**Eight-rotor crop spraying drone, 52 litres**

**Who needs it**
- Spraying contractors and farm co-operatives, who buy it complete through dealers.
- They treat small, wet or steep fields where a tractor can't drive, and move between several fields a day.

**What it must do**
- Carry 52 litres (52 kg) of spray.
- Weigh no more than 61 kg ready to fly with its packs and an empty tank.
- Lift at least 1.7 times its full take-off weight.
- Empty a full tank within 8 minutes, in one flight.
- Cover a swath of at least 6 m.

**Size and handling**
- In flight trim: at most 3.8 m across.
- For transport in a closed trailer: at most 1.4 x 1.4 m, and 1.9 m high.
- One person changes it from one state to the other without tools, with no more than 100 N of hand force.
- Nothing may drop when it is let go.

**Must work with**
- The battery packs that customers already own: 51.8 V, 28 Ah, 8.5 kg, continuous current up to 560 A. The case is 196 x 126 mm under a lid of 208 x 146 mm; overall height is 306 mm. Guide ribs on the case measure 202.6 x 132.6 mm across. The power socket is on one end, and four M3 threads are in the other.
- Packs are changed in the field without tools.

**Environment**
- Crop chemicals, dust, sun and 0 to 40 °C.
- Hosed down at the end of each day.

**Volume and cost**
- 300 a year.
- Dealer price of US$10,000 without packs, so the works cost has to stay near US$6,000. Tooling has to pay back at this volume.

**The maker**
- A metalworking and plastics shop that assembles by hand.
- It can't make carbon laminate.

## Design

**What a full tank asks of the rotors**

Take-off weight is 61 + 52 = 113 kg, or 1,109 N. Each of eight rotors carries 139 N in hover and has to reach 236 N for the 1.7 margin.

I put the rotors on one flat ring. Four stacked pairs would be more compact, but each lower rotor works in the wash of the upper one and needs more power. The propeller is 914 mm across on a motor circle of 1,220 mm radius. Neighbouring axes are then 934 mm apart, which leaves about 19 mm between tips.

The 3.8 m limit would allow propellers of about 1.04 m. At equal lift and shape, torque grows with diameter, so hover would ask 6.8 N m instead of 6. The motor is rated at 6 N m, with a peak of 12.5. I estimate 12 N m at 4,000 rpm for 280 N. At 95 rpm per volt the motor would run at 4,920 rpm unloaded, so there is voltage in hand.

**How many packs**

Hover takes about 16 kW, or 310 A at 51.8 V. Sixteen tips of 0.5 L/min spray 8 L/min and empty the tank in 6.5 minutes. One pack lasts 28 Ah / 310 A = 5.4 minutes, which is too short. Two in parallel last 10.8 minutes, and either can carry the hover current alone.

**Folding eight arms into a trailer**

The arms hinge 180 mm from the centre and are 1,040 mm long from hinge to rotor. They can't fold down, because the hinge is only 598 mm above the ground. They fold up.

Fully upright, the tops of neighbouring motors would be centred 67 mm apart, and each motor is 116 mm wide. The stowed angle is therefore 78 degrees, where that spacing is 234 mm. A rigid propeller turned along its arm would stand about 2.1 m high, over the limit. So each blade swings on its own pivot and lies back along the arm.

**A hinge with little play**

At full thrust, rounded up to 285 N for strength, the hinge sees 285 N x 1.04 m = 296 N m. A cross pin over the arm is the simple lock, but it needs clearance: 0.5 mm at 111.5 mm from the hinge becomes 4.7 mm at the motor. The main lock is a threaded collar that closes over a half-round spigot and takes 296 / 0.125 = 2.4 kN. The cross pin stays as a second catch.

For handling, four nested disc springs in each pack press phenolic pads on the arm's root with 4 x 2,930 N = 11.7 kN. I estimate 63 N m of friction dry and 49 wet, against 32 N m of arm weight. With three discs the wet brake would have only 5 N m in hand. The hinge pin is a stock shoulder screw, 90 mm long, and a 7 mm ring under its nut takes up the length to spare. A sprung pin stops the arm at 78 degrees. A ramp pushes it back when the arm is pulled down at its motor, so hands stay away from the hinge.

The arm is a bought carbon tube, 45 mm outside and 41 mm inside. Where it leaves its socket it carries 285 N x 0.868 m = 247 N m, or 91 MPa.

**Two plates that are also the battery cradles**

The hub is two 7075 plates, 3 mm thick and 62 mm apart, with the hinge clevises screwed between them. They run outward as the battery cradles, which saves two separate frames and their joints. Carbon laminate would be lighter, but the maker can't produce it and would have to buy the plates cut. Laser-cut aluminium needs no tool, which suits the price aim. The clevises are sawn from a 6061 profile and milled.

Ramped ribs on each pack lead it into its cradle with 1.4 mm of play. It drops onto a floating plug, hangs by its lid and is held by a moulded acetal latch.

**A tank for 300 a year**

The tank is rotationally moulded HDPE with a 3.2 mm wall. Blow moulding would give faster cycles, but its tool is harder to pay back on 300 tanks. Rotational moulding also forms the baffles and the draining feet in the wall. Threaded necks and nut bosses are spin-welded on, since moulded threads would complicate the tool. At 2.5 g the liquid pulls 52 x 9.81 x 2.5 = 1,275 N on four M8 bolts, about 320 N each.

**Spray into the downwash**

A separate boom would have to fold as well. Instead, a twin nozzle hangs under each rotor, so the downwash carries the spray. A short rubber sleeve lets the stem give way when it strikes something. A bought pump feeds an eight-way manifold through a flow meter, and 8 mm hoses run inside the arms to anti-drip valves. A ball valve on the tank's outlet is shut before service, or a loose hose would pour chemicals over whoever does it.

**One casting at the end of each arm**

At 2,400 a year a die-cast A380 mount should pay for its tool. It clamps the tube and carries motor, speed controller, lamp and nozzle, which would otherwise be several machined brackets. The casting needs draft and even walls, and the clamp bore is finished by milling.

Each blade pulls 4.6 kN at 4,000 rpm. Its 8 mm bolt is held at both ends, by a milled 7075 hub and a bar, so each side takes about 2.3 kN, or 46 MPa of shear. Blades are moulded in PBT-GF30, which stays stiff when wet, at 2,400 a year of each hand. Four rotors turn each way to cancel torque.

**Keeping current in and water out**

Two copper plates distribute the power. They are potted in a tray between the hub plates, with a latched plug for each arm. The tray and its cover are printed in PA12, which avoids two tools. Two 10 mm² leads, a signal lead and the hose pass over each hinge pin and through the tube. The antenna leads have slack, so the canopy lifts off.

The canopy is moulded in ASA, 2.5 mm thick, with slots for the raised arms. It is a large tool for 300 pieces a year.

**Assembly and service**

Arms, potted bus and tank are built as separate groups. Skids, manifold and bus go on the lower plate, then the arms, then the tank from below. The upper plate closes the hub. Electronics, canopy, propellers and packs follow. Later, with nozzle and lamp off and the arm's plug taken off its leads, three pinch screws and a locating screw free the whole drive, which slides off the tube with its leads.

**Check against the brief**

- 52 litres: met, filled to 440 mm above the ground, with air space above.
- 61 kg empty with packs: missed. I estimate 67 kg, partly from the aluminium plates. Of the 50 kg besides the packs, 6 must go: plates bought in cut carbon, like the arm tubes, save less than 2, so more than 4 must come off the eight arms with their hinges and drives, in ways and at a price still to be worked out. The model that follows has neither this saving nor the pack fuses named below the list, and each of them holds up its release.
- Lift of 1.7 times: 8 x 280 N against 119 kg gives 1.92; to be tested.
- Tank empty within 8 minutes in one flight: 6.5 minutes calculated; to be tested at the higher weight.
- Swath of 6 m: to be tested.
- Flight width of 3.8 m: met, 3.35 m.
- Stowed size: met, 1.25 x 1.25 m and 1.69 m high, over nozzles and motors.
- Changed over by one person without tools, with 100 N: collar and cross pin are worked by hand, and lifting an arm takes (32 + 63) / 1.04 = 91 N at the motor; to be tested.
- Nothing drops: the wet brake has 49 - 32 = 17 N m in hand; to be tested.
- Customers' packs, changed without tools: met, once a latch has been screwed to each pack.
- Chemicals, dust, sun, 0 to 40 °C and hosing down: to be tested.
- Price: not costed. Before release, the works cost has to be worked out against US$6,000, and the payback of the tools at 300 craft a year, the canopy's above all.

The extra weight raises hover torque to 6 x 146 / 139 = 6.3 N m, 5% over the motor's rating until about 6 litres are sprayed. That stays open until the 6 kg are saved, which brings it back to 6 N m. The skids have no damper, and I expect them to start yielding at a sink speed of about 0.9 m/s with a full tank. The flight controller has still to be set to hold touchdown to half that, by the terrain radar. There is no main fuse and no stop button on board: the packs' own boards cut off a short, and lifting both packs out isolates the craft. Each pack's lead needs a fuse as well, rated for no less than the pack's own 560 A, so that full thrust on sagging packs can't blow it and either can still carry the hover alone: missed. I estimate such a fuse at 130 mm long with its lugs, and between the hinge pins and the pack's plug there are only about 100 mm. Its place, a sealed holder and the lead's way to it are still to be worked out. Turning rotors are stopped from the handset. The touchdown speed and the skids' yield, and the blades' strength and flutter speed, are still to be tested.

design.py (build123d, millimetres) builds the pieces and their assembly, and ends with product, the parts list, where each made piece names the folder of its shop programs. Its other words: bodies: what moves as one, the first standing still; joins: how the copies of a body hold; joints: a tree, each at 0 in the pose drawn; stops: copies that meet at the end of a range; springs: their two ends; cables: drawn only; order: each copy with the way it comes from, and how far; show: about six seconds of the product at work; comes_out: pulls right out; carries: the load of its use; yearly: how many are made in a year; spec: the ratings, loads, sizes and flows of such a product; drives: what moves each axis; tools: tool points with their payload; balances: it walks, flies, swims or balances. Part 1 of 5:

FILE: design.py
"""Eight-rotor crop sprayer, 52 litres. The nose points to +y and the batteries lie on x."""

import functools
import math

from build123d import *


# ---- Layout. Heights are measured from the arm plane, except on the tank and skids.
ARM_Z = 598
ARMS = range(8)
ARM_ANGLES = [22.5 + 45 * k for k in ARMS]
DIAGONALS = (45, 135, 225, 315)
MOTOR_R = 1220
FOLD_R = 180
FOLD_ANGLE, STOW_ANGLE = 90, 78
ROTOR_ANGLE = -4
DRAFT = 1

# ---- Metric screws
PITCH = {3: 0.5, 4: 0.7, 5: 0.8, 6: 1, 8: 1.25}
CLEAR = {3: 3.4, 4: 4.5, 5: 5.5, 6: 6.6, 8: 9}
KEY = {3: (2.5, 2), 4: (3, 2.5), 5: (4, 3), 6: (5, 4), 8: (6, 5)}  # cap head, button head
CAP_HEAD = {3: 5.5, 4: 7, 5: 8.5, 6: 10, 8: 13}
BUTTON_HEAD = {3: 5.7, 4: 7.6, 5: 9.5, 6: 10.5, 8: 14}
# ISO 7379, by the shoulder: thread, pitch, length under the shoulder, the neck's diameter and length, the head's diameter and height, the key and its depth
SHOULDER_SCREWS, SHOULDER_PLAY = {8: (6, 1, 11, 4.58, 2.6, 13, 5.5, 4, 3.3), 12: (10, 1.5, 16, 7.91, 3, 18, 8, 6, 4.9)}, 0.03

# ---- Centre plates and battery cradles
PLATE_T = 3
PLATE_CHAMFER = 0.3  # the outline and the large openings are broken on both faces; they are drawn square
PLATE_IN = 31
PLATE_OUT = PLATE_IN + PLATE_T
PLATE_APOTHEM = 272
PLATE_OPENING_D = 180
CRADLE_OUTLINE = [(265, 64), (296, 72), (335, 97), (546, 97)]
CRADLE_OPENING = [(329, 67), (350, 67), (360, 82), (444, 82), (452, 67), (470, 67), (478, 82), (533, 82), (533, 31), (536, 31)]
POST_D = 8
POST_XS = (383, 461, 538)
POST_Y = 89.5
POST_THREAD = 10
PANEL_X, PANEL_W, PANEL_T = 262, 134, 3
PANEL_TAB_Y, PANEL_TAB_W = 35, 14
BATTERY_LEAD_D, BATTERY_LEAD_Y, ARM_LEAD_D = 13, 7.5, 7  # 50 and 10 mm2
GROMMET_WALL, GROMMET_LIP, GROMMET_FLANGE = 1.5, 1.5, 2
CABLE_HOLE, CABLE_HOLE_D = (-71, 71), 28  # the pump's plug passes its grommet
HOSE_HOLE, HOSE_GROMMET_D = (128 - FOLD_R, 6), 20  # given from the fold pin
WHIP_NOTCH_R = 256  # the whips' leads rise here, and lift out with the canopy
CLIP_XS, CLIP_D, CLIP_T, CLIP_GAP, CLIP_W, CLIP_REACH = (-125, -250), 12, 1.2, 0.2, 10, 14
ACCESS_D = 18
PLUG_WINDOW, PLUG_WINDOW_W = (279, 538.5), 52

# ---- Fold hinge, measured along the arm from its pin
CLEVIS_W, CLEVIS_BACK, CLEVIS_FRONT = 72, -20, 118
CLEVIS_GAP = 52.4
FRAME_X, FRAME_TOP = 101, 38
SPIGOT_D, SPIGOT_L = 58, 14
BRIDGE = (28, 42)
CLEVIS_CORNER = 6
WINDOW_X, WINDOW_SIZE, WINDOW_CORNER = 44, (48, 36), 8
CLEVIS_SCREW_Y, CLEVIS_THREAD = 31.1, 11
CLEVIS_TOP_XS, CLEVIS_BOTTOM_XS = (-10, 38, 86), (-10, 46)
PIN_D, PIN_L, PIN_THREAD_D = 12, 90, 10  # ISO 7379 shoulder screw
NUT_SPACER = (24, 12.2, 7)  # outside, bore and length of the ring that takes up the pin's spare length
BUSH_OD, BUSH_L = 14, 4  # as pressed in; it is sold oversize
PAD_W, PAD_CORNER, PAD_T, PAD_PLAY = 28, 4.5, 11, 0.06
DISC_D, DISC_BORE, DISC_T, DISC_CONE = 25, 12.2, 1.5, 0.14  # DIN 2093 A as fitted; its cone is 0.55 high when free
DISCS = 4  # nested in each of two packs, which stand rim to rim
DISC_PACK = DISCS * DISC_T + DISC_CONE
WASHERS = {3: (7, 3.2, 0.5), 8: (16, 8.4, 1.6), 10: (20, 10.5, 2), 12: (24, 13, 2.5)}  # outside, bore and thickness
CATCH_X, CATCH_Z, CATCH_D, CATCH_L, CATCH_OPEN = 111.5, 30.5, 8, 69, 59.5
CATCH_HOLE, CATCH_HEAD_D, CATCH_HEAD_H = 8.2, 11, 8
CATCH_PROFILE = [(CATCH_D - 1.6, -CATCH_L), (CATCH_D, 0.8 - CATCH_L), (CATCH_D, 0), (CATCH_HEAD_D, 0), (CATCH_HEAD_D, CATCH_HEAD_H - 0.5), (CATCH_HEAD_D - 1, CATCH_HEAD_H)]
CATCH_RING_Z, CATCH_RING, CATCH_CORD, CATCH_GROOVE_W = -66.3, 5, 2, 2.5
CATCH_LEAD_IN = (15, 2)  # angle and length of the cone that leads the O-ring into each ear, from both sides
CATCH_GRIP_Z, CATCH_GRIP_W = 3.5, 4  # a neck for the fingers
KEEPER_D, KEEPER_GAP, PIN_FLAT = 3, 0.3, 1.4  # a set screw stands in a flat on each sliding pin, and ends its travel
CATCH_KEEPER_Z = -3
CATCH_FLAT = (CATCH_KEEPER_Z - KEEPER_D / 2 - CATCH_OPEN, -1)
STOW_R, STOW_D, STOW_HOLES, STOW_TIP_Y, STOW_OPEN = 22, 7.95, (8.1, 8.2), 20.2, 4.5  # the holes are in the clevis and in the socket
STOW_RAMP, STOW_RAMP_L = 30, 8  # angle and length of the ramp that leads the pin out as the arm is lowered
LEAF_T, LEAF_WIDTHS, LEAF_ROOT, LEAF_END, LEAF_FORK = 0.8, (22, 14), (77, -3), 6, 5.4  # its root is given as (x, z) on the clevis's wall
LEAF_STAND, LEAF_CRANK, LEAF_BEND, LEAF_FREE, LEAF_SCREW_Y = 2, 20, 3.2, 4, 6
STOW_NECK_D, STOW_NECK_W, STOW_NECK_Z, STOW_L = 5, 1.6, CLEVIS_W / 2 + LEAF_STAND - STOW_TIP_Y, 21
STOW_PROFILE = [(STOW_D - 1.6, 0), (STOW_D, 0.8), (STOW_D, STOW_L)]
STOW_KEEPER_Z = CLEVIS_SCREW_Y - STOW_TIP_Y
STOW_FLAT = (STOW_KEEPER_Z - KEEPER_D / 2 - STOW_OPEN, STOW_KEEPER_Z + KEEPER_D / 2)
TUBE_D, TUBE_BORE, TUBE_PLAY = 45, 41, 0.1
SOCKET_D, SOCKET_TAIL, SOCKET_END, SOCKET_SEAT = 52, -14, 172, 72
SOCKET_BORE, SOCKET_THREAD, COLLAR_PITCH = 39, (128, 163), 2
SOCKET_FLATS, FLAT_END = 48.4, 36
FORK_W, FORK_END, FORK_CORNER = 40, 25, 7.5
SPACER_D, SPACER_BORE, SPACER_L = 18, 12.2, FORK_W - 0.1
PAD_FACE = SOCKET_FLATS / 2 + PAD_T
DISC_MIDDLE = PAD_FACE + WASHERS[PIN_D][2] + DISC_PACK
PIN_HEAD_Y = DISC_MIDDLE + DISC_PACK
DOWEL_X, DOWEL_D, DOWEL_L, DOWEL_HOLE = 82, 5, 50, 5.1
GLUE = 0.2
SOCKET_OUTSIDE = [(SOCKET_D - 1, SOCKET_TAIL), (SOCKET_D, SOCKET_TAIL + 0.5), (SOCKET_D, SOCKET_THREAD[1] - 1.5), (49, SOCKET_THREAD[1]), (49, SOCKET_END - 0.5), (48, SOCKET_END)]
SOCKET_INSIDE = [(SOCKET_BORE + 0.6, SOCKET_TAIL), (SOCKET_BORE, SOCKET_TAIL + 0.3), (SOCKET_BORE, SOCKET_SEAT), (TUBE_D + GLUE, SOCKET_SEAT), (TUBE_D + GLUE, SOCKET_END - 0.5), (TUBE_D + GLUE + 1, SOCKET_END)]
COLLAR_D, COLLAR_L, COLLAR_MOUTH, COLLAR_TURNS = 64, 60, 15, 9
COLLAR_SHOULDER, COLLAR_ROOM_D, STOP_RING, STOP_GROOVE_W = 32, 59, (54, 48, 1.5), 1.6  # outside, bore and thickness of the ring that stops the open collar; it spreads to 55 as it is wound on
STOP_RING_X = CLEVIS_FRONT + COLLAR_SHOULDER + COLLAR_TURNS * COLLAR_PITCH
COLLAR_SCREW_Z, DRAG_D, DRAG_L, DRAG_TIP = 21, 5, 6, (2.4, 1.2, 1.1)  # the tip's diameter, and its length outside and inside the screw
COLLAR_OUTSIDE = [(COLLAR_D - 1, 0), (COLLAR_D, 0.5), (COLLAR_D, COLLAR_L - 1.5), (COLLAR_D - 3, COLLAR_L)]
COLLAR_INSIDE = [(SPIGOT_D + 2, 0), (SPIGOT_D + 0.1, 1), (SPIGOT_D + 0.1, COLLAR_MOUTH), (SOCKET_D, COLLAR_MOUTH), (SOCKET_D, COLLAR_SHOULDER), (COLLAR_ROOM_D, COLLAR_SHOULDER), (COLLAR_ROOM_D, COLLAR_L)]

# ---- Motor mount, measured from where the rotor's axis crosses the tube's
TRAY_X, TRAY_SIZE, TRAY_CORNER = -26, (157, 71), 5.5
SEAM_Z, SEAM_STEP = 36, 0.5  # the tray steps in half-way down
TRAY_BOTTOM, TRAY_TOP, TRAY_WALL = 25, 47, 3
TRAY_FLOOR = TRAY_BOTTOM + TRAY_WALL
LID_T = 2
RING_R, RING_BACK, RING_FRONT = 26.8, -48, 51.5
KEEL_W, KEEL_BACK, KEEL_FRONT, KEEL_BOTTOM, KEEL_BOSS_D = 7, -19.5, 30, -37, 22
EARS_W, EARS_FRONT, EARS_BLEND, LUG_L = 16, -24, 5, 6.5
LENS_SCREW_Z = -31
TROUGH_SIZE, TROUGH_BOTTOM, HUMP_R = (92, 47), 17, 26
CORED_D, CORE_DRAFT = 44.5, 1.3
MOTOR_SCREWS, MOTOR_BOSS_R = [(x, y) for x in (-22, 22) for y in (-31, 31)], 4.5
RISER_X, RISER_SIZE, RISER_CORNER = 30, (20, 26), 4.5
SIDE_SLOT_XS, SIDE_SLOT = (-21, 21), (20, 6)
RIVET_XS, RIVET_D = (-6, 7), 3
WEEP_X, WEEP_Z = -40, TROUGH_BOTTOM + 2  # a hole drains each trough
DOG_X = 39
SLIT_W, RELIEF_X, RELIEF_W, RELIEF_TOP = 3, SIDE_SLOT_XS[1], 2, -8  # the slit ends in a saw cut that frees both jaws from the closed ring round the lens
# At 0.8 N m each screw pulls 0.9 kN; a tenth of that shuts the jaws on the tube.
PINCH_XS, PINCH_Z, PINCH_SEAT, PINCH_SPOT_D = (-36, -14, 14), -31, 7.5, 8
HOSE_HOLE_D, KEEL_HOLE_D = 13, 13.6  # in the tube, and in the keel, where it narrows as the jaws shut
FOOT_SCREWS, FOOT_THREAD, FOOT_BOSS_W, FOOT_BOSS_TOP = [(0, -14.5), (0, 14.5)], 8, 7.5, -18
TUBE_END = 48
ESC_X, ESC_SIZE, ESC_PLAY = -43, (106, 46, 15), 0.15
ESC_RIB, ESC_RIB_XS, ESC_RIB_Y, ESC_LIP_H, SPINE_W = (3, 6), (-86, -52), 12, 2, 22  # ribs and a lip place it, and a spine bears it under its sockets
ESC_SCREWS, ESC_THREAD = [(-60, -17), (-60, 17)], 7
PHASE_X, PHASE_BODY, PHASE_YS, PHASE_PIN, PHASE_PLUG_TOP, PHASE_LEAD_IN = -38, (26, 9), (-8, 0, 8), (5.5, 11), 52, 1
PHASE_SEAT, PHASE_SLOT = ([size + room for size in PHASE_BODY] for room in (GLUE, 0.6))  # the plug is potted in the motor's base, and passes the lid freely

# ---- Lamp
LENS_D, LENS_FLANGE_T, LENS_SPIGOT = 48, 3, 6
LENS_OUTSIDE = [(40.5, -LENS_SPIGOT), (40.8, 0), (LENS_D, 0), (LENS_D - 0.2, LENS_FLANGE_T), (42, LENS_FLANGE_T), (41, 18), (32, 23), (21, 23), (20, 24.2), (16, 24.2), (15, 23), (0, 23)]
LENS_INSIDE = [(37, -LENS_SPIGOT), (36, 16.7), (30, 20.6), (0, 20.6)]
LENS_RIBS, LENS_RIB_H, LENS_TAB_W = 12, 12, 14
LAMP_BOARD_D, BOARD_T = 40, 1.6
LENS_RING, LENS_CORD, LENS_RING_Z = 40, 2.5, -2.1
LENS_LEAD_IN = (18, 1.3)  # angle and length of the cone that leads the O-ring into the mount

# ---- Motor
MOTOR_D, MOTOR_TOP = 116, 93
BASE_D, BASE_BOTTOM, BASE_TOP = 108, TRAY_TOP + LID_T, 55
BASE_SLOTS, BASE_SLOT_W, BASE_SLOT_R = 24, 5.5, 48
BASE_PILOT_D = 38
STATOR_D, STATOR_BORE, STATOR_Z, STATOR_H, STATOR_TEETH = 100, 40, 60, 20, 36
YOKE_D, END_TURN = 66, 3.5
MAGNETS, MAGNET_BORE = 42, 101.2
SHAFT_D, BEARING_D, BEARING_W = 15, 32, 9  # 6002
BEARING_ZS, BEARING_SEAT, JOURNAL_D = (56, 75), BEARING_D - 0.02, SHAFT_D - 0.01  # M7 and g5; the inner rings are clamped
FLOATING_SEAT, PRELOAD_SPRING, TOWER_BORE = BEARING_D + 0.02, (31.6, 27.8, 1), 21  # the upper bearing slides in its seat, on a wave spring
BEARING_SPACER = (TOWER_BORE - 1, SHAFT_D + 0.25, BEARING_ZS[1] - BEARING_ZS[0] - BEARING_W)  # outside, bore and length of the spacer between the inner rings
TOWER_TOP = BEARING_ZS[1] + BEARING_W
BASE_OUTSIDE = [(BASE_PILOT_D - 0.6, TRAY_TOP + 0.3), (BASE_PILOT_D, TRAY_TOP + 0.6), (BASE_PILOT_D, BASE_BOTTOM), (BASE_D - 1, BASE_BOTTOM), (BASE_D, BASE_BOTTOM + 0.5), (BASE_D, BASE_TOP),
                (44, BASE_TOP), (44, STATOR_Z), (STATOR_BORE - 0.05, STATOR_Z), (STATOR_BORE - 0.05, TOWER_TOP - 0.5), (STATOR_BORE - 1, TOWER_TOP)]
BASE_INSIDE = [(BEARING_D + 1, TRAY_TOP + 0.3), (BEARING_SEAT, TRAY_TOP + 0.8), (BEARING_SEAT, BEARING_ZS[0] + BEARING_W), (TOWER_BORE, BEARING_ZS[0] + BEARING_W),
               (TOWER_BORE, BEARING_ZS[1] - PRELOAD_SPRING[2]), (FLOATING_SEAT, BEARING_ZS[1] - PRELOAD_SPRING[2]), (FLOATING_SEAT, TOWER_TOP - 0.5), (BEARING_D + 1, TOWER_TOP)]
FLUX_BORE, FLUX_BOTTOM, FLUX_TOP = 110, 56, 84
FLUX_OUTSIDE = [(MOTOR_D - 1, FLUX_BOTTOM), (MOTOR_D, FLUX_BOTTOM + 0.5), (MOTOR_D, FLUX_TOP)]
FLUX_INSIDE = [(FLUX_BORE + 1, FLUX_BOTTOM), (FLUX_BORE, FLUX_BOTTOM + 0.5), (FLUX_BORE, FLUX_TOP - 0.3), (FLUX_BORE + 0.6, FLUX_TOP)]
BELL_BOTTOM, BELL_PILOT_D, BELL_PILOT_TOP = 81, 26, 94.5
SHAFT_HEAD_D, SHAFT_HEAD_Z, SHAFT_END, SHAFT_THREAD = 19, 92.5, BEARING_ZS[0] + 0.5, 13
BELL_OUTSIDE = [(FLUX_BORE - 0.7, BELL_BOTTOM), (FLUX_BORE - 0.06, BELL_BOTTOM + 0.3), (FLUX_BORE - 0.06, FLUX_TOP), (MOTOR_D, FLUX_TOP), (MOTOR_D, MOTOR_TOP - 1.5), (MOTOR_D - 3, MOTOR_TOP),
                (BELL_PILOT_D - 0.04, MOTOR_TOP), (BELL_PILOT_D - 0.04, BELL_PILOT_TOP - 0.3), (BELL_PILOT_D - 0.6, BELL_PILOT_TOP)]
BELL_INSIDE = [(JOURNAL_D - 0.04, BELL_BOTTOM), (JOURNAL_D - 0.04, SHAFT_HEAD_Z - 0.5), (SHAFT_D + 1, SHAFT_HEAD_Z), (SHAFT_HEAD_D + 0.4, SHAFT_HEAD_Z), (SHAFT_HEAD_D + 0.4, BELL_PILOT_TOP)]
BELL_ROOM_D = 105
BELL_STEPS = [(0, TOWER_TOP), (20, TOWER_TOP + 1), (52, 90)]  # inner diameter and ceiling of each step
VENTS, VENT_W, VENT_TOP = 12, 14, 86.5
SHAFT_PROFILE = [(SHAFT_D - 1, SHAFT_END), (JOURNAL_D, SHAFT_END + 1), (JOURNAL_D, SHAFT_HEAD_Z), (SHAFT_HEAD_D, SHAFT_HEAD_Z), (SHAFT_HEAD_D, BELL_PILOT_TOP - 0.4), (SHAFT_HEAD_D - 0.8, BELL_PILOT_TOP)]
RETAINER_D, RETAINER_T = 18, 1.6

# ---- Propeller, 36 inch. It lifts 139 N at 2,770 rpm and 6 N m, and 280 N at 4,000 rpm and 12 N m, where each blade pulls 4.6 kN. It would flutter at 5,500 rpm.
BLADE_PIVOT, BLADE_SWING = 40, 90
CLAMP_W, HUB_SQUARE, HUB_CORNER, HUB_T = 26, 40, 5.5, 9
HUB_SCREWS, HUB_COUNTERBORE = [(x, y) for x in (-14.5, 14.5) for y in (-14.5, 14.5)], (7.5, 4.5)
HUB_TOP = MOTOR_TOP + HUB_T
BLADE_WASHER_D, BLADE_WASHER_BORE, BLADE_WASHER_T = 22, 8.2, 1
WAVE_GAP = 1.2
WAVE_WASHER = (16, 8.4, WAVE_GAP)  # drawn as the ring that it fills
ROOT_T, ROOT_R, ROOT_BACK, NECK_L, NECK_R = 6.6, 16, -15.7, 14, 17.5
BOSS_D, BOSS_H = 20, 15  # the eye round the bush
FORK_GAP = WAVE_GAP + BOSS_H + 2 * BLADE_WASHER_T
BLADE_Z = WAVE_GAP + BLADE_WASHER_T + BOSS_H / 2
BAR_T, BAR_WINDOW, BAR_CORNER = 5, (14, 32), 4
PILLAR_Y = (17, 22.6)
BOLT_D, BOLT_L = 8, 25
BOLT_BOSS_D, BOLT_BOSS_H, BOLT_BOSS_HOLE = 12, 4.5, 12.5  # it takes the bolt's whole thread, and stands in a hole of the bell
BOLT_SEAT = BOLT_L - FORK_GAP - BAR_T  # the shoulder is let into the hub, so that the thread takes no shear
BLADE_BUSH_D, BLADE_BORE = 12, 11.96
# span from the pivot, leading edge, trailing edge, pitch angle, thickness, share of the airfoil in the section
# The neck turns into the airfoil slowly, so that its centroid stays on the line of the pull: at full thrust it has 31 MPa there and 44 at the root, in hover 19 and 27.
BLADE_ROWS = [(10, 16, -16, 0, 6.4, 0), (17, 17, -17, 0, 6.4, 0), (35, 18.5, -21.5, 9, 6.4, 0.15), (65, 20, -32, 17, 6.4, 0.65),
              (110, 20, -50, 20, 6, 1), (210, 20, -37, 16, 6, 1), (310, 20, -24, 13, 5.2, 1), (417, 19, -10, 10, 3, 1)]
# share of the chord, share of the thickness over and under it; the thick nose keeps the lift from twisting the blade
AIRFOIL = [(0.012, 0.22, 0.19), (0.06, 0.48, 0.32), (0.16, 0.68, 0.3), (0.33, 0.75, 0.23), (0.55, 0.6, 0.08), (0.78, 0.33, 0), (0.94, 0.13, 0.04), (0.99, 0.07, 0.06)]
NECK_FOIL = [(0.012, 0.16, 0.16), (0.06, 0.34, 0.34), (0.16, 0.46, 0.46), (0.33, 0.5, 0.5), (0.55, 0.5, 0.5), (0.78, 0.48, 0.48), (0.94, 0.34, 0.34), (0.99, 0.15, 0.15)]

# ---- Nozzle stem
FOOT_D, FOOT_BOTTOM, FOOT_SEAT, FOOT_COUNTERBORE, FOOT_TOP = 38, -51, -47, 6, -20
STEM_D, BARB_D, FORK_D = 15, 13.8, 14
SLEEVE_D, SLEEVE_BORE, SLEEVE_BOTTOM = 22, 13, -107
EAR_CLAMP_ZS, EAR_CLAMP_BORE, EAR_CLAMP_T, EAR_CLAMP_W = (-56.5, -101.5), 21.4, 0.6, 7  # as crimped
TAIL_THREAD_D, TAIL_THREAD, TAIL_BARB_D, TAIL_TOP = 10, (-94, -87), 7.2, -78  # the union nut squeezes the hose on the barb's cone
FOOT_OUTSIDE = [(SLEEVE_BORE - 1, -64), (BARB_D, -62), (BARB_D, FOOT_BOTTOM), (FOOT_D - 2, FOOT_BOTTOM), (FOOT_D, FOOT_BOTTOM + 1), (FOOT_D, KEEL_BOTTOM),
                (HOSE_HOLE_D - 0.2, KEEL_BOTTOM), (HOSE_HOLE_D - 0.2, FOOT_TOP - 0.6), (HOSE_HOLE_D - 1.4, FOOT_TOP)]
FOOT_BORE = 9
VALVE_TOP, VALVE_THREAD_D, VALVE_THREAD_L = -140, 10, 20
STEM_OUTSIDE = [(VALVE_THREAD_D - 1.4, VALVE_TOP - VALVE_THREAD_L), (VALVE_THREAD_D, VALVE_TOP - VALVE_THREAD_L + 0.7), (VALVE_THREAD_D, VALVE_TOP), (STEM_D, VALVE_TOP), (STEM_D, SLEEVE_BOTTOM),
                (BARB_D, SLEEVE_BOTTOM), (BARB_D, TAIL_THREAD[0] - 1.5), (SLEEVE_BORE - 1, TAIL_THREAD[0]), (TAIL_THREAD_D, TAIL_THREAD[0]), (TAIL_THREAD_D, TAIL_THREAD[1] - 0.6),
                (TAIL_THREAD_D - 1.2, TAIL_THREAD[1]), (TAIL_BARB_D, TAIL_THREAD[1]), (TAIL_BARB_D, TAIL_TOP - 4), (5.6, TAIL_TOP)]
STEM_BORE, BLEED_Z, BLEED_SEAT, BLEED_SPOT_D = 4, -128, 6, 7.5
BARB_GROOVE_W = 2  # grooves that the rubber sinks into, as (diameter, z)
FOOT_GROOVES, STEM_GROOVES = [(12.4, -58.5), (12.4, -54.5)], [(12.4, -103.5), (12.4, -99.5), (6.2, -86), (6.2, -84)]
VALVE_Z, VALVE_BOTTOM, VALVE_D, VALVE_CAP_D = -176, -196, 17, 31
FORK_Z, FORK_ANGLE, FORK_LEG = -230, 42, 44
VALVE_OUTLET_D, NOZZLE_THREAD_D, NOZZLE_THREAD_L, TIP_FLANGE_T = 16, 18, 17, 2
NOZZLE_CAP_D, NOZZLE_CAP_WALL, NOZZLE_CAP_RIBS, TIP_D, WING_R = 26, 2.5, 8, 9, 21

# ---- Canopy
CANOPY_APOTHEM, CANOPY_WALL, CANOPY_BOTTOM, CANOPY_TOP = 278, 2.5, -PLATE_OUT, 127
SLOT_W, SLOT_BOTTOM, SLOT_DRAFT = 56, 37, 1.5
NOTCH_W, NOTCH_TOP = 75, 39.5
NOTCH_DRAFT = 3  # the mould's halves shut on each other along the notches' sides
CANOPY_FILLET = 1.5  # inside the corners of its walls
# three corners of each facet on the right-hand side
ROOF_FACETS = [((0, -276, 66), (100, -276, 66), (0, 60, CANOPY_TOP)), ((0, 276, 65), (100, 276, 65), (0, 115, CANOPY_TOP))]
CROWN_FACETS = [((128, -240, 72), (102, 60, CANOPY_TOP), (192, 10, 78)), ((102, 60, CANOPY_TOP), (72, 115, CANOPY_TOP), (200, 190, 57))]
BRIM_FACETS = [((276, -80, 51), (276, 80, 51), (190, 0, 79)), ((138, -252, 64), (252, -138, 55), (172, -90, 82)), ((138, 252, 60), (252, 138, 53), (160, 110, 85))]
CAMERA_WINDOW_W, CAMERA_WINDOW_TOP, CAMERA_WINDOW_CORNER = 112, 28, 14
MAST_Y, MAST_WELL_D, MAST_WELL_Z = 218, 46, 80
CANOPY_SCREW_Z, WHIP_Z = -22, 2
BLOCK_SIZE, BLOCK_FACE, BLOCK_SCREW_Y, BLOCK_THREAD = (18, 26, 18), 275.1, 8, 9
WHIP_R, WHIP_TOP, WHIP_ANGLES = 298, 130, (225, 315)
MAST_D, MAST_TOP, MAST_SEAT, MAST_FOOT_TOP, MAST_STUD = 8, 216, 6, 26, 10
MAST_FOOT_OUTSIDE = [(MAST_STUD - 1.4, -11), (MAST_STUD, -10.3), (MAST_STUD, 0), (26, 0), (26, 3), (24, 4), (16, 4), (16, MAST_FOOT_TOP - 1), (14, MAST_FOOT_TOP)]
MAST_FOOT_INSIDE = [(5, -11), (5, MAST_SEAT), (MAST_D + 0.1, MAST_SEAT), (MAST_D + 0.1, MAST_FOOT_TOP)]
MAST_WASHER = (30, 10.5, 2.5)
MAST_SCREW_Z, MAST_WALL, MAST_L = 19, 1.5, MAST_TOP - MAST_WELL_Z - MAST_SEAT
PUCK_D, PUCK_H = 76, 15

# ---- Skids, from the floor
SKID_D = 28
SKID_WALL = 3
ARCH_X, ARCH_Y, ARCH_Z, ARCH_BEND = 203, 243, ARM_Z - 57, 70
SKID_X, SKID_Y, SKID_BEND = 372, 487, 110
SKID_CORNERS = [(0, -ARCH_Y, ARCH_Z), (ARCH_X, -ARCH_Y, ARCH_Z), (SKID_X, -SKID_Y, SKID_D / 2), (SKID_X, SKID_Y, SKID_D / 2), (ARCH_X, ARCH_Y, ARCH_Z), (0, ARCH_Y, ARCH_Z)]
SKID_BENDS = (ARCH_BEND, SKID_BEND, SKID_BEND, ARCH_BEND)
SPLICE_D, SPLICE_BORE, SPLICE_L = SKID_D - 2 * SKID_WALL - GLUE, 13, 160
SPLICE_OUTSIDE = [(SPLICE_D - 1, -SPLICE_L / 2), (SPLICE_D, 1 - SPLICE_L / 2), (SPLICE_D, SPLICE_L / 2 - 1), (SPLICE_D - 1, SPLICE_L / 2)]
LEG_CLAMPS = [(x, y) for x in (-92, 92) for y in (-ARCH_Y, ARCH_Y)]
LEG_SCREW_Y, LEG_CLAMP_L, LEG_CLAMP_W, LEG_SLIT, LEG_THREAD = 18, 46, 18, 1.6, 11
LEG_CLAMP_TOP, LEG_CLAMP_JAW, LEG_CLAMP_BORE = ARM_Z - PLATE_OUT - ARCH_Z, 18, SKID_D + 0.2

# ---- Tank, from the floor. It holds 52 litres up to a height of 440, with air above.
TANK_WALL = 3.2
TANK_TOP, TANK_WAIST, TANK_CHINE, SUMP_Z = 516, 456, 238, 160
WAIST_SIZE, CHINE_SIZE, SUMP_SIZE = (480, 540, 70), (430, 490, 20), (150, 150, 14)  # width, length, corner
SHOULDER_R, TANK_ROUND, TANK_EDGE, TANK_BLEND, SPOUT_BLEND = 55, 10, 8, 3, 16
SPOUT_SIZE, SPOUT_FRONT, SPOUT_TOP, SPOUT_CHIN, SPOUT_SLOPE = (136, 294, 44), -434, 478, 412, 21
NECK_D, NECK_BORE, NECK_PITCH, NECK_H, NECK_THREAD_L, NECK_OPENING = 112, 92, 3, 26, 18, 100
NECK_OUTSIDE = [(NECK_OPENING - 1, -NECK_H - 3), (NECK_OPENING, -NECK_H - 2.5), (NECK_OPENING, -NECK_H), (115, -NECK_H), (115, 3 - NECK_H), (NECK_D, 3 - NECK_H), (NECK_D, -2), (NECK_D - 4, 0)]
FILL_Y, FILL_TOP, DRAIN_BOTTOM = -366, SPOUT_TOP + NECK_H, SUMP_Z - NECK_H
TANK_FOOT_X, TANK_FOOT_SIZE, TANK_FOOT_Z = 177, (66, 132), 168
GUTTER_W, GUTTER_FALL = 32, 2  # a gutter leads from each foot into the sump, and both fall toward it by so many degrees
BAFFLE_X, BAFFLE_Y, BAFFLE_SIZE, BAFFLE_TOP = 106, 76, (30, 78), 300  # one on each side of each gutter
TANK_PANEL, TANK_PANEL_Z = (150, 150), 501  # the sunk panel that stiffens the top
TANK_LUGS, TANK_LUG_D, TANK_LUG_H = [(x, y) for x in (-130, 130) for y in (-130, 130)], 44, 58  # cones of 45 degrees that reach the shoulders
INSERTS = {8: (20, 36, 3, 17.5), 4: (12, 26, 3, 13)}  # body, flange, its thickness, and length of the welded bosses
TANK_LUG_TOP = ARM_Z - PLATE_OUT - INSERTS[8][2]
CAP_D, CAP_SKIRT_D, CAP_H, CAP_WALL, CAP_RIBS, CAP_HOLE = 122, 117, 22, 3, 24, 16
GASKET_OD, GASKET_ID, GASKET_T, GASKET_SET = 108.8, 97, 2, 1.7
GASKET_SEAT_D, GASKET_SEAT_H, CAP_RELIEF = 108.2, 1.2, 6
SLOPE = math.degrees(math.atan2(TANK_CHINE - SUMP_Z, (CHINE_SIZE[1] - SUMP_SIZE[1]) / 2))
PUMP_UP_SLOPE = 100
PUMP_SCREWS = [(x, y) for x in (-48, 8) for y in (-36, 36)]
PUMP_AXIS, PUMP_PORT_X, PUMP_PORT_Y, PUMP_BACK = 35, 42, 52, -68
PUMP_PLATE, PUMP_PLATE_HOLE = (80, 96, 3), 14
PUMP_FOOT_H, PUMP_FOOT_BASE = 11, 2  # on four hollow rubber feet it swings at 28 Hz, half its speed
LEVEL_SENSOR, LEVEL_HOLE = (-10, -62), 16

# ---- Manifold and flow meter under the lower plate
MANIFOLD_AF, MANIFOLD_H, PORT_DROP = 62, 24, 10
PORT_D, PORT_THREAD, PORT_BORE = 10, 9, 5
INLET_D, INLET_THREAD, CHAMBER_DEPTH = 16, 9, 17
MANIFOLD_SCREWS, MANIFOLD_THREAD = [(0, -24), (0, 24)], 11
BRANCH_D, BRANCH_OUT, BRANCH_IN = 8, 21, 18.5  # a hose, how far its push-in fitting stands out, and how deep it goes in
FEED_D, FEED_OUT, FEED_IN, ELBOW_DROP = 12, 30, 20, 18
SHUTOFF_L, SHUTOFF_D, SHUTOFF_LEVER = 62, 26, (4, 10, 40)  # the ball valve on the tank's outlet
FEED_Z, FILTER_THREAD = -68, 12
METER_X, METER_L = -150, 92
METER_SCREWS = [(METER_X, -13), (METER_X, 13)]

# ---- Power bus and electronics
SPACER_H, BUS_SPACER_D, STANDOFF_H, STANDOFF_AF, STANDOFF_THREAD = 10, 8, 20, 5.5, 6
BUS_D, BUS_T, BUS_POSTS = 130, 2, [(x, y) for x in (-30, 30) for y in (-30, 30)]
BUS_HOLE, BUS_HOLE_D, SUPPLY_PITCH, SUPPLY_HOLE = (-6, 24), 12, 8.8, 2.9
LUG_X, LUG_Y, LUG_NOTCH_W, LUG_SCREW_L, M8_NUT = 25, 12, 22, 16, (13, 6.8)  # each battery lead is bolted to one plate, and passes a notch in the other
LUG_PALM, LUG_TUBE, LUG_BARREL, LUG_REACH = (18.5, 2.6), (12.4, 9.8), 18, 37  # DIN 46235, 50 mm2, M8: width and thickness, outside and bore, and two lengths
BUS_ZS = (SPACER_H - PLATE_IN, 2 * SPACER_H + BUS_T - PLATE_IN)
BUS_MID = (BUS_ZS[0] + BUS_T + BUS_ZS[1]) / 2
BOARD_D, BOARD_Z = 120, BUS_ZS[1] + BUS_T + SPACER_H
SIGNAL_R, SIGNAL_D, SIGNAL_RISE_R = 52, 2, 66.5  # the throttle leads rise from the arm sockets past the board's rim, to their plugs on it
BOARD_PLUGS = {"supply": (-SUPPLY_PITCH / 2, -BUS_HOLE[1]), "pump": (-34, 0), "module": (34, 0), "controller": (0, 0)}
SOCKET_L, PLUG_L, SOCKET_W, SOCKET_H, SOCKET_KEY = 20, 20, 13, 22, 2.5
BOX_SIDES = 10
PORT_ANGLES = [360 / BOX_SIDES * side for side in range(BOX_SIDES) if side % (BOX_SIDES // 2)]  # one for each arm; the other two sides face the batteries
BOX_APOTHEM, BOX_WALL, BOX_SHEET, BOX_FLOOR, BOX_RIM, BOX_TOP, COVER_WALL, RESIN_TOP = 74, 6, 2, -26, 0, 31, 3, -1
BOX_POST_R, BOX_POST_ANGLES, BOX_POST_D, BOX_EAR_T, BOX_INSERT = 83.5, (54, 126, 234, 306), 11, 9, (5, 8)
BOX_GASKET_T, BOX_GASKET_SET = 3, 2
SEAL_T, SEAL_SET, SEAL_GRIP, SEAL_BOTTOM, SEAL_R = 3, 2.6, 0.25, -28.5, BOX_APOTHEM - BOX_WALL / 2  # rubber plates shut the tray's notches; they are squeezed in grooves, and stretched over what passes
SOCKET_PORT, LEAD_PORT = (SOCKET_W + 0.6, 23), (38, 43)  # width of the notch, and of its seal
NOTCH_BOTTOM = BUS_MID - SOCKET_H / 2 - 0.3
# IEC 61076-2-101, M12: the panel socket's thread, tail, flange and nut; the plug's thread, its depth in the socket, its ring and its length
M12_PANEL, M12_HOLE, M12_TAIL, M12_FLANGE, M12_NUT = (16, 1.5), 16.2, 19, (20, 4), (19, 3)
M12_THREAD, M12_REACH, M12_RING, M12_L = (12, 1), 8.5, (20, 5.5), 55
M12_Y, M12_Z = 12.5, 16
DECK_AF, DECK_T, DECK_Z = 230, 2, PLATE_OUT + STANDOFF_H
DECK_POSTS = [(-103, 0), (103, 0), (0, -103), (0, 103)]
DECK_SLOT_X, DECK_SLOT = 41, (76, 22)  # the leads and their plugs pass it
MODULES = {"controller": ((0, 0), (48, 72, 18)), "power": ((77, 0), (34, 54, 16)), "hub": ((-77, 0), (38, 64, 16)), "receiver": ((0, -76), (56, 36, 16))}
ANTENNA_PORT_Y, SENSOR_PLUG = -6, (8, 6, 12)  # diameter, and length inside and outside the case

# ---- Camera and radars
BRACKET_T, BRACKET_BEND = 3, 3
CAMERA_SIZE, CAMERA_Y, CAMERA_Z = (104, 24, 36), 254, 5
CAMERA_SCREW_X, CAMERA_FOOT, CAMERA_BRACKET_W, CAMERA_RISE = 28, -38, 76, PLATE_IN + CAMERA_Z
# A bracket's side is the corners (y, z) of its underside, and each hole is (leg, x, y or z along that leg, diameter).
CAMERA_SIDE = [(CAMERA_FOOT - 8, 0), (0, 0), (0, CAMERA_RISE + 16)]
CAMERA_HOLES = [(1, 0, CAMERA_RISE, 10), *[(leg, side * CAMERA_SCREW_X, along, d) for leg, along, d in ((0, CAMERA_FOOT, CLEAR[4]), (1, CAMERA_RISE, CLEAR[3])) for side in (-1, 1)]]
RADAR_X, RADAR_Y, RADAR_Z, RADAR_SIZE = -461, 108, -100, (144, 18, 64)
RADAR_SCREW_X, RADAR_BRACKET_W, RADAR_BRACKET_BOTTOM, RADAR_RELIEF_D = 39, 100, -142, 9
TERRAIN_Y, TERRAIN_SIZE = 128, (96, 56, 16)
RADAR_LEGS = (POST_Y - RADAR_Y, RADAR_Z + PLATE_OUT, TERRAIN_Y - RADAR_Y)
RADAR_SIDE = [(RADAR_LEGS[0] - 8, -BRACKET_T), (-BRACKET_T, -BRACKET_T), (-BRACKET_T, RADAR_BRACKET_BOTTOM + PLATE_OUT), (RADAR_LEGS[2] + 10, RADAR_BRACKET_BOTTOM + PLATE_OUT)]
RADAR_HOLES = [(0, 0, RADAR_LEGS[0], RADAR_RELIEF_D), *[(leg, side * RADAR_SCREW_X, along, CLEAR[4]) for leg, along in enumerate(RADAR_LEGS) for side in (-1, 1)]]

# ---- Batteries
BATTERY_X, BATTERY_BOTTOM, BATTERY_TOP = 431, -219, 87
BATTERY_CASE, BATTERY_LID, BUMPER = (196, 126), (208, 146), 20
BATTERY_GUIDES, BATTERY_GUIDE_XS, GUIDE_BOTTOM, GUIDE_RAMP = (202.6, 132.6), (-88, 30), -57, 15  # 1.4 under the cradle's opening
DOCK_SIZE, DOCK_X, DOCK_NOSE, DOCK_LEAD_IN = (32, 50, 27), 312, (15, 34, 17), 2.5  # the plug that the pack is lowered onto
DOCK_NOSE_X, DOCK_SCREWS, DOCK_THREAD = DOCK_X + 8, [(-8, -19), (-8, 19)], 11
PACK_SOCKET, PACK_SOCKET_Z = (25, 44, 31), DOCK_SIZE[2] + 1 - PLATE_IN
LATCH_W, LATCH_T, LATCH_STAND, LATCH_TOP, LATCH_BOTTOM = 56, 3.5, 2.6, 26, -128
LATCH_WINDOWS, LATCH_WINDOW = (2, -60, -92), (24, 20)
LATCH_SCREWS, LATCH_BARB = [(y, z) for z in (-114, -84) for y in (-20, 20)], 2.6
LATCH_TEETH, LATCH_TOOTH, LATCH_PITCH, LATCH_LAND = 5, 2.4, 9, 6  # the barb is a row of ribs, which rest on the plate's edge above their catch
LATCH_OVERTRAVEL = 1.5  # they pass this far under the plate; pack, latch and cradle stray by 0.46 together, and 1.06 at worst
LATCH_ROOM = (5, -24)  # depth and lower end of the recess that the leaf is pressed into
LATCH_RAMP = (8, 2.5)  # length and depth of the lead-in at its lower end

MIN = (Align.CENTER, Align.CENTER, Align.MIN)
MAX = (Align.CENTER, Align.CENTER, Align.MAX)


# ---- Shared features


def half_section(outside, inside=None):
    """Half the section of a round piece about z, from rising lists of (diameter, z)."""
    inside = inside or [(0, outside[0][1]), (0, outside[-1][1])]
    with BuildSketch(Plane.XZ) as section:
        Polygon(*dict.fromkeys((d / 2, z) for d, z in outside + inside[::-1]), align=None)
    return section.sketch


def lead_in(d, angle, length):
    """The cone that opens the mouth of a bore for an O-ring, down from each current location."""
    Cone(d / 2, d / 2 + length * math.tan(math.radians(angle)), length, align=MAX, mode=Mode.SUBTRACT)


def groove_section(grooves, width):
    """Ring grooves about z, each given as (diameter of its floor, z of its middle)."""
    with BuildSketch(Plane.XZ) as section, Locations(*[(d / 2, z) for d, z in grooves]):
        Rectangle(3, width, align=(Align.MIN, Align.CENTER))
    return section.sketch


def tapped_hole(d, depth, pitch=None):
    """A blind thread down from each current location, drilled three pitches deeper."""
    pitch = pitch or PITCH[d]
    Cylinder(d / 2, depth, align=MAX, mode=Mode.SUBTRACT)
    Cylinder((d - pitch) / 2, depth + 3 * pitch, align=MAX, mode=Mode.SUBTRACT)


def turned(x, y, angle):
    """The point (x, y) turned about the centre."""
    c, s = math.cos(math.radians(angle)), math.sin(math.radians(angle))
    return x * c - y * s, x * s + y * c


def both_sides(points):
    """A closed outline from its half on +y."""
    return [(x, -y) for x, y in points] + points[::-1]


def bent(corners, radii):
    """Straights through the corners, joined by arcs: each arc's start, middle and end with the heading there."""
    corners, arcs = [Vector(c) for c in corners], []
    for before, corner, after, radius in zip(corners, corners[1:], corners[2:], radii):
        come, go = (corner - before).normalized(), (after - corner).normalized()
        half = math.radians(come.get_angle(go)) / 2
        middle = corner + (go - come).normalized() * radius * (1 / math.cos(half) - 1)
        arcs.append([(corner - come * radius * math.tan(half), come), (middle, (come + go).normalized()), (corner + go * radius * math.tan(half), go)])
    return arcs


def clevis_screws(xs):
    return [(x, side * CLEVIS_SCREW_Y) for x in xs for side in (-1, 1)]


def round_the_hub(points):
    """Points given from a fold pin, at all eight arms."""
    return [turned(FOLD_R + x, y, angle) for angle in ARM_ANGLES for x, y in points]


POSTS = [(side * x, y) for side in (1, -1) for x in POST_XS for y in (-POST_Y, POST_Y)]
LEG_SCREWS = [(x, y + side * LEG_SCREW_Y) for x, y in LEG_CLAMPS for side in (-1, 1)]
BLOCK_SCREWS = [turned(BLOCK_FACE - BLOCK_SIZE[0] / 2, side * BLOCK_SCREW_Y, angle) for angle in DIAGONALS for side in (-1, 1)]
CAMERA_FOOT_SCREWS = [(side * CAMERA_SCREW_X, CAMERA_Y + CAMERA_FOOT) for side in (-1, 1)]
HOSE_HOLES = round_the_hub([HOSE_HOLE])
CLIP_SCREWS = [(x, CABLE_HOLE[1] + side * CLIP_REACH) for x, side in zip(CLIP_XS, (1, -1))]
RADAR_FOOT_SCREWS = [(RADAR_X + side * RADAR_SCREW_X, POST_Y) for side in (-1, 1)]
BOX_POSTS = [turned(BOX_POST_R, 0, angle) for angle in BOX_POST_ANGLES]
BUS_PLACES = [Pos(0, 0, BUS_ZS[0]), Pos(0, 0, BUS_ZS[1] + BUS_T) * Rot(180, 0, 0)]
LUGS = [plate * Rot(0, 0, turn) * Pos(LUG_X, -LUG_Y, BUS_T) for plate in BUS_PLACES for turn in (0, 180)]
LUG_AXIS_Z = BUS_ZS[0] + BUS_T + LUG_TUBE[0] / 2
LEAD_ENTRIES = [(-LUG_Y, LUG_AXIS_Z), (LUG_Y, 2 * BUS_MID - LUG_AXIS_Z)]
BUS_PORTS = [Rot(0, 0, angle) * Pos(BUS_D / 2, 0, BUS_MID) for angle in PORT_ANGLES]
SOCKET_SEALS, LEAD_SEALS = ([Location(Plane.YZ.rotated((0, 0, angle)).offset(SEAL_R - SEAL_T / 2)) for angle in angles] for angles in (PORT_ANGLES, (0, 180)))
COVER_PORTS = {name: Rot(0, 0, angle) * Pos(BOX_APOTHEM, side * M12_Y, M12_Z) * Rot(0, 90, 0) for name, angle, side in (("pump", 180, -1), ("module", 0, -1), ("controller", 0, 1))}
DOCK_PLATE_SCREWS = [(side * (DOCK_X + x), side * y) for side in (1, -1) for x, y in DOCK_SCREWS]
STOW_X, STOW_Z = turned(STOW_R, 0, STOW_ANGLE)
LEAF_L = math.dist(LEAF_ROOT, (STOW_X, STOW_Z))

LEAF_PLACE = Location(Plane((LEAF_ROOT[0], CLEVIS_W / 2, LEAF_ROOT[1]), x_dir=(STOW_X - LEAF_ROOT[0], 0, STOW_Z - LEAF_ROOT[1]), z_dir=(0, 1, 0)))
LEAF_SCREWS = [LEAF_PLACE * Pos(0, side * LEAF_SCREW_Y, 0) for side in (-1, 1)]
CATCH_KEEPERS = [(CATCH_X, side * (CLEVIS_W / 2 + CATCH_KEEPER_Z), FRAME_TOP) for side in (-1, 1)]
STOW_KEEPER = (STOW_X, CLEVIS_SCREW_Y, PLATE_IN)


# ---- Centre frame


def plate_outline():
    """The octagon with a cradle frame on each side, and the holes that both plates have."""
    with BuildSketch() as outline:
        RegularPolygon(PLATE_APOTHEM, 8, major_radius=False, rotation=22.5)
        with PolarLocations(0, 2):
            Polygon(*both_sides(CRADLE_OUTLINE), align=None)
        fillet([v for v in outline.vertices() if abs(v.X) > POST_XS[-1]], 5)
        with PolarLocations(0, 2):
            Polygon(*both_sides(CRADLE_OPENING), align=None, mode=Mode.SUBTRACT)
        with Locations(*POSTS):
            Circle(CLEAR[4] / 2, mode=Mode.SUBTRACT)
        with GridLocations(2 * PANEL_X, 2 * PANEL_TAB_Y, 2, 2):
            Rectangle(PANEL_T + 0.3, PANEL_TAB_W + 0.3, mode=Mode.SUBTRACT)
    return outline.sketch


def make_lower_plate():
    with BuildPart() as plate:
        with BuildSketch():
            add(plate_outline())
            for points, d in ((round_the_hub(clevis_screws(CLEVIS_BOTTOM_XS)), CLEAR[5]), (BLOCK_SCREWS, CLEAR[3]), (TANK_LUGS, CLEAR[8]), (BUS_POSTS, 3), (HOSE_HOLES, HOSE_GROMMET_D),
                              ([CABLE_HOLE], CABLE_HOLE_D), (LEG_SCREWS + MANIFOLD_SCREWS + METER_SCREWS + CAMERA_FOOT_SCREWS + RADAR_FOOT_SCREWS + CLIP_SCREWS + BOX_POSTS + DOCK_PLATE_SCREWS, CLEAR[4])):
                with Locations(*points):
                    Circle(d / 2, mode=Mode.SUBTRACT)
        extrude(amount=PLATE_T)
    return plate.part


def make_upper_plate():
    with BuildPart() as plate:
        with BuildSketch():
            add(plate_outline())
            Circle(PLATE_OPENING_D / 2, mode=Mode.SUBTRACT)
            with PolarLocations(FOLD_R, 8, ARM_ANGLES[0]):
                with Locations(((CLEVIS_GAP - SOCKET_D) / 2 + 60, 0)):  # the slot's round end stops the folded arm
                    SlotCenterToCenter(120, CLEVIS_GAP, mode=Mode.SUBTRACT)
                with Locations((FRAME_X - 1, 0)):
                    Rectangle(20, CLEVIS_W + 3, align=(Align.MIN, Align.CENTER), mode=Mode.SUBTRACT)
            with PolarLocations(sum(PLUG_WINDOW) / 2, 2):  # the battery's socket and its barb pass here
                RectangleRounded(PLUG_WINDOW[1] - PLUG_WINDOW[0], PLUG_WINDOW_W, 2, mode=Mode.SUBTRACT)
            with Locations(*[Rot(0, 0, angle) * Pos(PLATE_APOTHEM, 0) for angle in WHIP_ANGLES]):
                SlotCenterToCenter(2 * (PLATE_APOTHEM - WHIP_NOTCH_R), ACCESS_D, mode=Mode.SUBTRACT)
            for points, d in ((round_the_hub(clevis_screws(CLEVIS_TOP_XS)), CLEAR[5]), (TANK_LUGS, ACCESS_D), (DECK_POSTS, 3)):
                with Locations(*points):
                    Circle(d / 2, mode=Mode.SUBTRACT)
        extrude(amount=PLATE_T)
    return plate.part


def make_cradle_post():
    with BuildPart() as post:
        Cylinder(POST_D / 2, 2 * PLATE_IN)
        chamfer(post.edges().filter_by(GeomType.CIRCLE), 0.3)
        with Locations(Pos(0, 0, PLATE_IN), Pos(0, 0, -PLATE_IN) * Rot(180, 0, 0)):
            tapped_hole(4, POST_THREAD)
    return post.part


def make_side_panel():
    with BuildPart() as panel:
        with BuildSketch():
            Rectangle(PANEL_W, 2 * PLATE_IN)
            with GridLocations(2 * PANEL_TAB_Y, 0, 2, 1):
                Rectangle(PANEL_TAB_W, 2 * PLATE_OUT - 1)
            with Locations((0, BUS_MID + BATTERY_LEAD_D / 2 + 1.5)):  # it drops over the battery's leads
                RectangleRounded(2 * BATTERY_LEAD_Y + BATTERY_LEAD_D + 3, 2 * PLATE_IN, BATTERY_LEAD_D / 2, align=(Align.CENTER, Align.MAX), mode=Mode.SUBTRACT)
        extrude(amount=PANEL_T)
    return panel.part


def make_canopy_block():
    with BuildPart() as block:
        Box(*BLOCK_SIZE, align=MIN)
        with Locations(*[Pos(0, side * BLOCK_SCREW_Y, 0) * Rot(180, 0, 0) for side in (-1, 1)]):
            tapped_hole(3, BLOCK_THREAD)
        with Locations(Pos(BLOCK_SIZE[0] / 2, 0, PLATE_IN + CANOPY_SCREW_Z) * Rot(0, 90, 0)):
            tapped_hole(3, BLOCK_THREAD)
    return block.part


def make_deck():
    with BuildPart() as deck:
        with BuildSketch():
            RegularPolygon(DECK_AF / 2, 8, major_radius=False, rotation=22.5)
            with GridLocations(2 * DECK_SLOT_X, 0, 2, 1):
                SlotOverall(*DECK_SLOT, rotation=90, mode=Mode.SUBTRACT)
            with Locations(*DECK_POSTS):
                Circle(CLEAR[3] / 2, mode=Mode.SUBTRACT)
        extrude(amount=DECK_T)
    return deck.part


def make_bus_plate():
    """The upper plate is the lower one turned over."""
    with BuildPart() as plate:
        with BuildSketch():
            Circle(BUS_D / 2)
            with Locations(*BUS_POSTS):
                Circle(CLEAR[3] / 2, mode=Mode.SUBTRACT)
            with Locations(BUS_HOLE):
                Circle(BUS_HOLE_D / 2, mode=Mode.SUBTRACT)
            with PolarLocations(LUG_X, 2):
                with Locations((0, -LUG_Y)):
                    Circle(CLEAR[8] / 2, mode=Mode.SUBTRACT)
                with Locations((BUS_D / 4, LUG_Y)):
                    SlotCenterToCenter(BUS_D / 2, LUG_NOTCH_W, mode=Mode.SUBTRACT)
        extrude(amount=BUS_T)
    return plate.part


def make_distribution_board():
    with BuildPart() as board:
        Cylinder(BOARD_D / 2, BOARD_T, align=MIN)
        with Locations(*BUS_POSTS):
            Hole(1.6)
        with Locations(BOARD_PLUGS["supply"]), Locations((0, 0), (SUPPLY_PITCH, 0)):
            Hole(SUPPLY_HOLE / 2)
    return board.part


def box_plan(apothem):
    with BuildSketch() as plan:
        RegularPolygon(apothem, BOX_SIDES, major_radius=False, rotation=180 / BOX_SIDES)
    return plan.sketch


def box_posts(bottom, top, web_bottom):
    """The four screw posts outside the bus box, each on a web."""
    with BuildPart() as posts:
        with Locations(*[(x, y, bottom) for x, y in BOX_POSTS]):
            Cylinder(BOX_POST_D / 2, top - bottom, align=MIN)
        with BuildSketch(Plane.XY.offset(web_bottom)), Locations(*[Rot(0, 0, angle) * Pos(BOX_POST_R, 0) for angle in BOX_POST_ANGLES]):
            Rectangle(BOX_POST_R - BOX_APOTHEM - 2, BOX_POST_D - 3, align=(Align.MAX, Align.CENTER))
        extrude(amount=top - web_bottom)
    return posts.part


def make_bus_tray():
    """The bus is lowered into its notches and potted; its floor stands clear of the manifold's screws."""
    with BuildPart() as tray:
        extrude(Pos(0, 0, -PLATE_IN) * box_plan(BOX_APOTHEM), BOX_RIM + PLATE_IN)
        for start, end in ((-PLATE_IN, BOX_FLOOR - BOX_SHEET), (BOX_FLOOR, BOX_RIM)):
            extrude(Pos(0, 0, start) * box_plan(BOX_APOTHEM - BOX_WALL), end - start, mode=Mode.SUBTRACT)
        add(box_posts(-PLATE_IN, BOX_RIM, -PLATE_IN))
        with Locations(*[(x, y, -PLATE_IN) for x, y in BUS_POSTS]):
            Cylinder(BUS_SPACER_D / 2, SPACER_H, align=MIN)
            Hole(CLEAR[3] / 2)
        for angles, (notch, seal) in ((PORT_ANGLES, SOCKET_PORT), ((0, 180), LEAD_PORT)):
            with Locations(*[Rot(0, 0, angle) * Pos(SEAL_R, 0, BOX_RIM) for angle in angles]):
                Box(BOX_WALL, notch, BOX_RIM - NOTCH_BOTTOM, align=MAX, mode=Mode.SUBTRACT)
                Box(SEAL_SET, seal, BOX_RIM - SEAL_BOTTOM, align=MAX, mode=Mode.SUBTRACT)
        with Locations(*[Pos(x, y, z) * Rot(turn, 0, 0) for z, turn in ((BOX_RIM, 0), (-PLATE_IN, 180)) for x, y in BOX_POSTS]):
            Cylinder(BOX_INSERT[0] / 2, BOX_INSERT[1] + 2, align=MAX, mode=Mode.SUBTRACT)
    return tray.part


def seal_blank(port):
    """It reaches from its groove's floor to the tray's rim, where the gasket lies on it."""
    with BuildSketch() as blank, Locations((0, BOX_RIM)):
        Rectangle(port[1], BOX_RIM - SEAL_BOTTOM, align=(Align.CENTER, Align.MAX))
    return blank.sketch


def make_socket_seal():
    with BuildPart() as seal:
        with BuildSketch():
            add(seal_blank(SOCKET_PORT))
            with Locations((0, BUS_MID)):
                add(socket_section(SEAL_GRIP), mode=Mode.SUBTRACT)
        extrude(amount=SEAL_T)
    return seal.part


def make_lead_seal():
    with BuildPart() as seal:
        extrude(seal_blank(LEAD_PORT), SEAL_T)
        with Locations(*LEAD_ENTRIES):
            Hole(BATTERY_LEAD_D / 2 - SEAL_GRIP)
    return seal.part
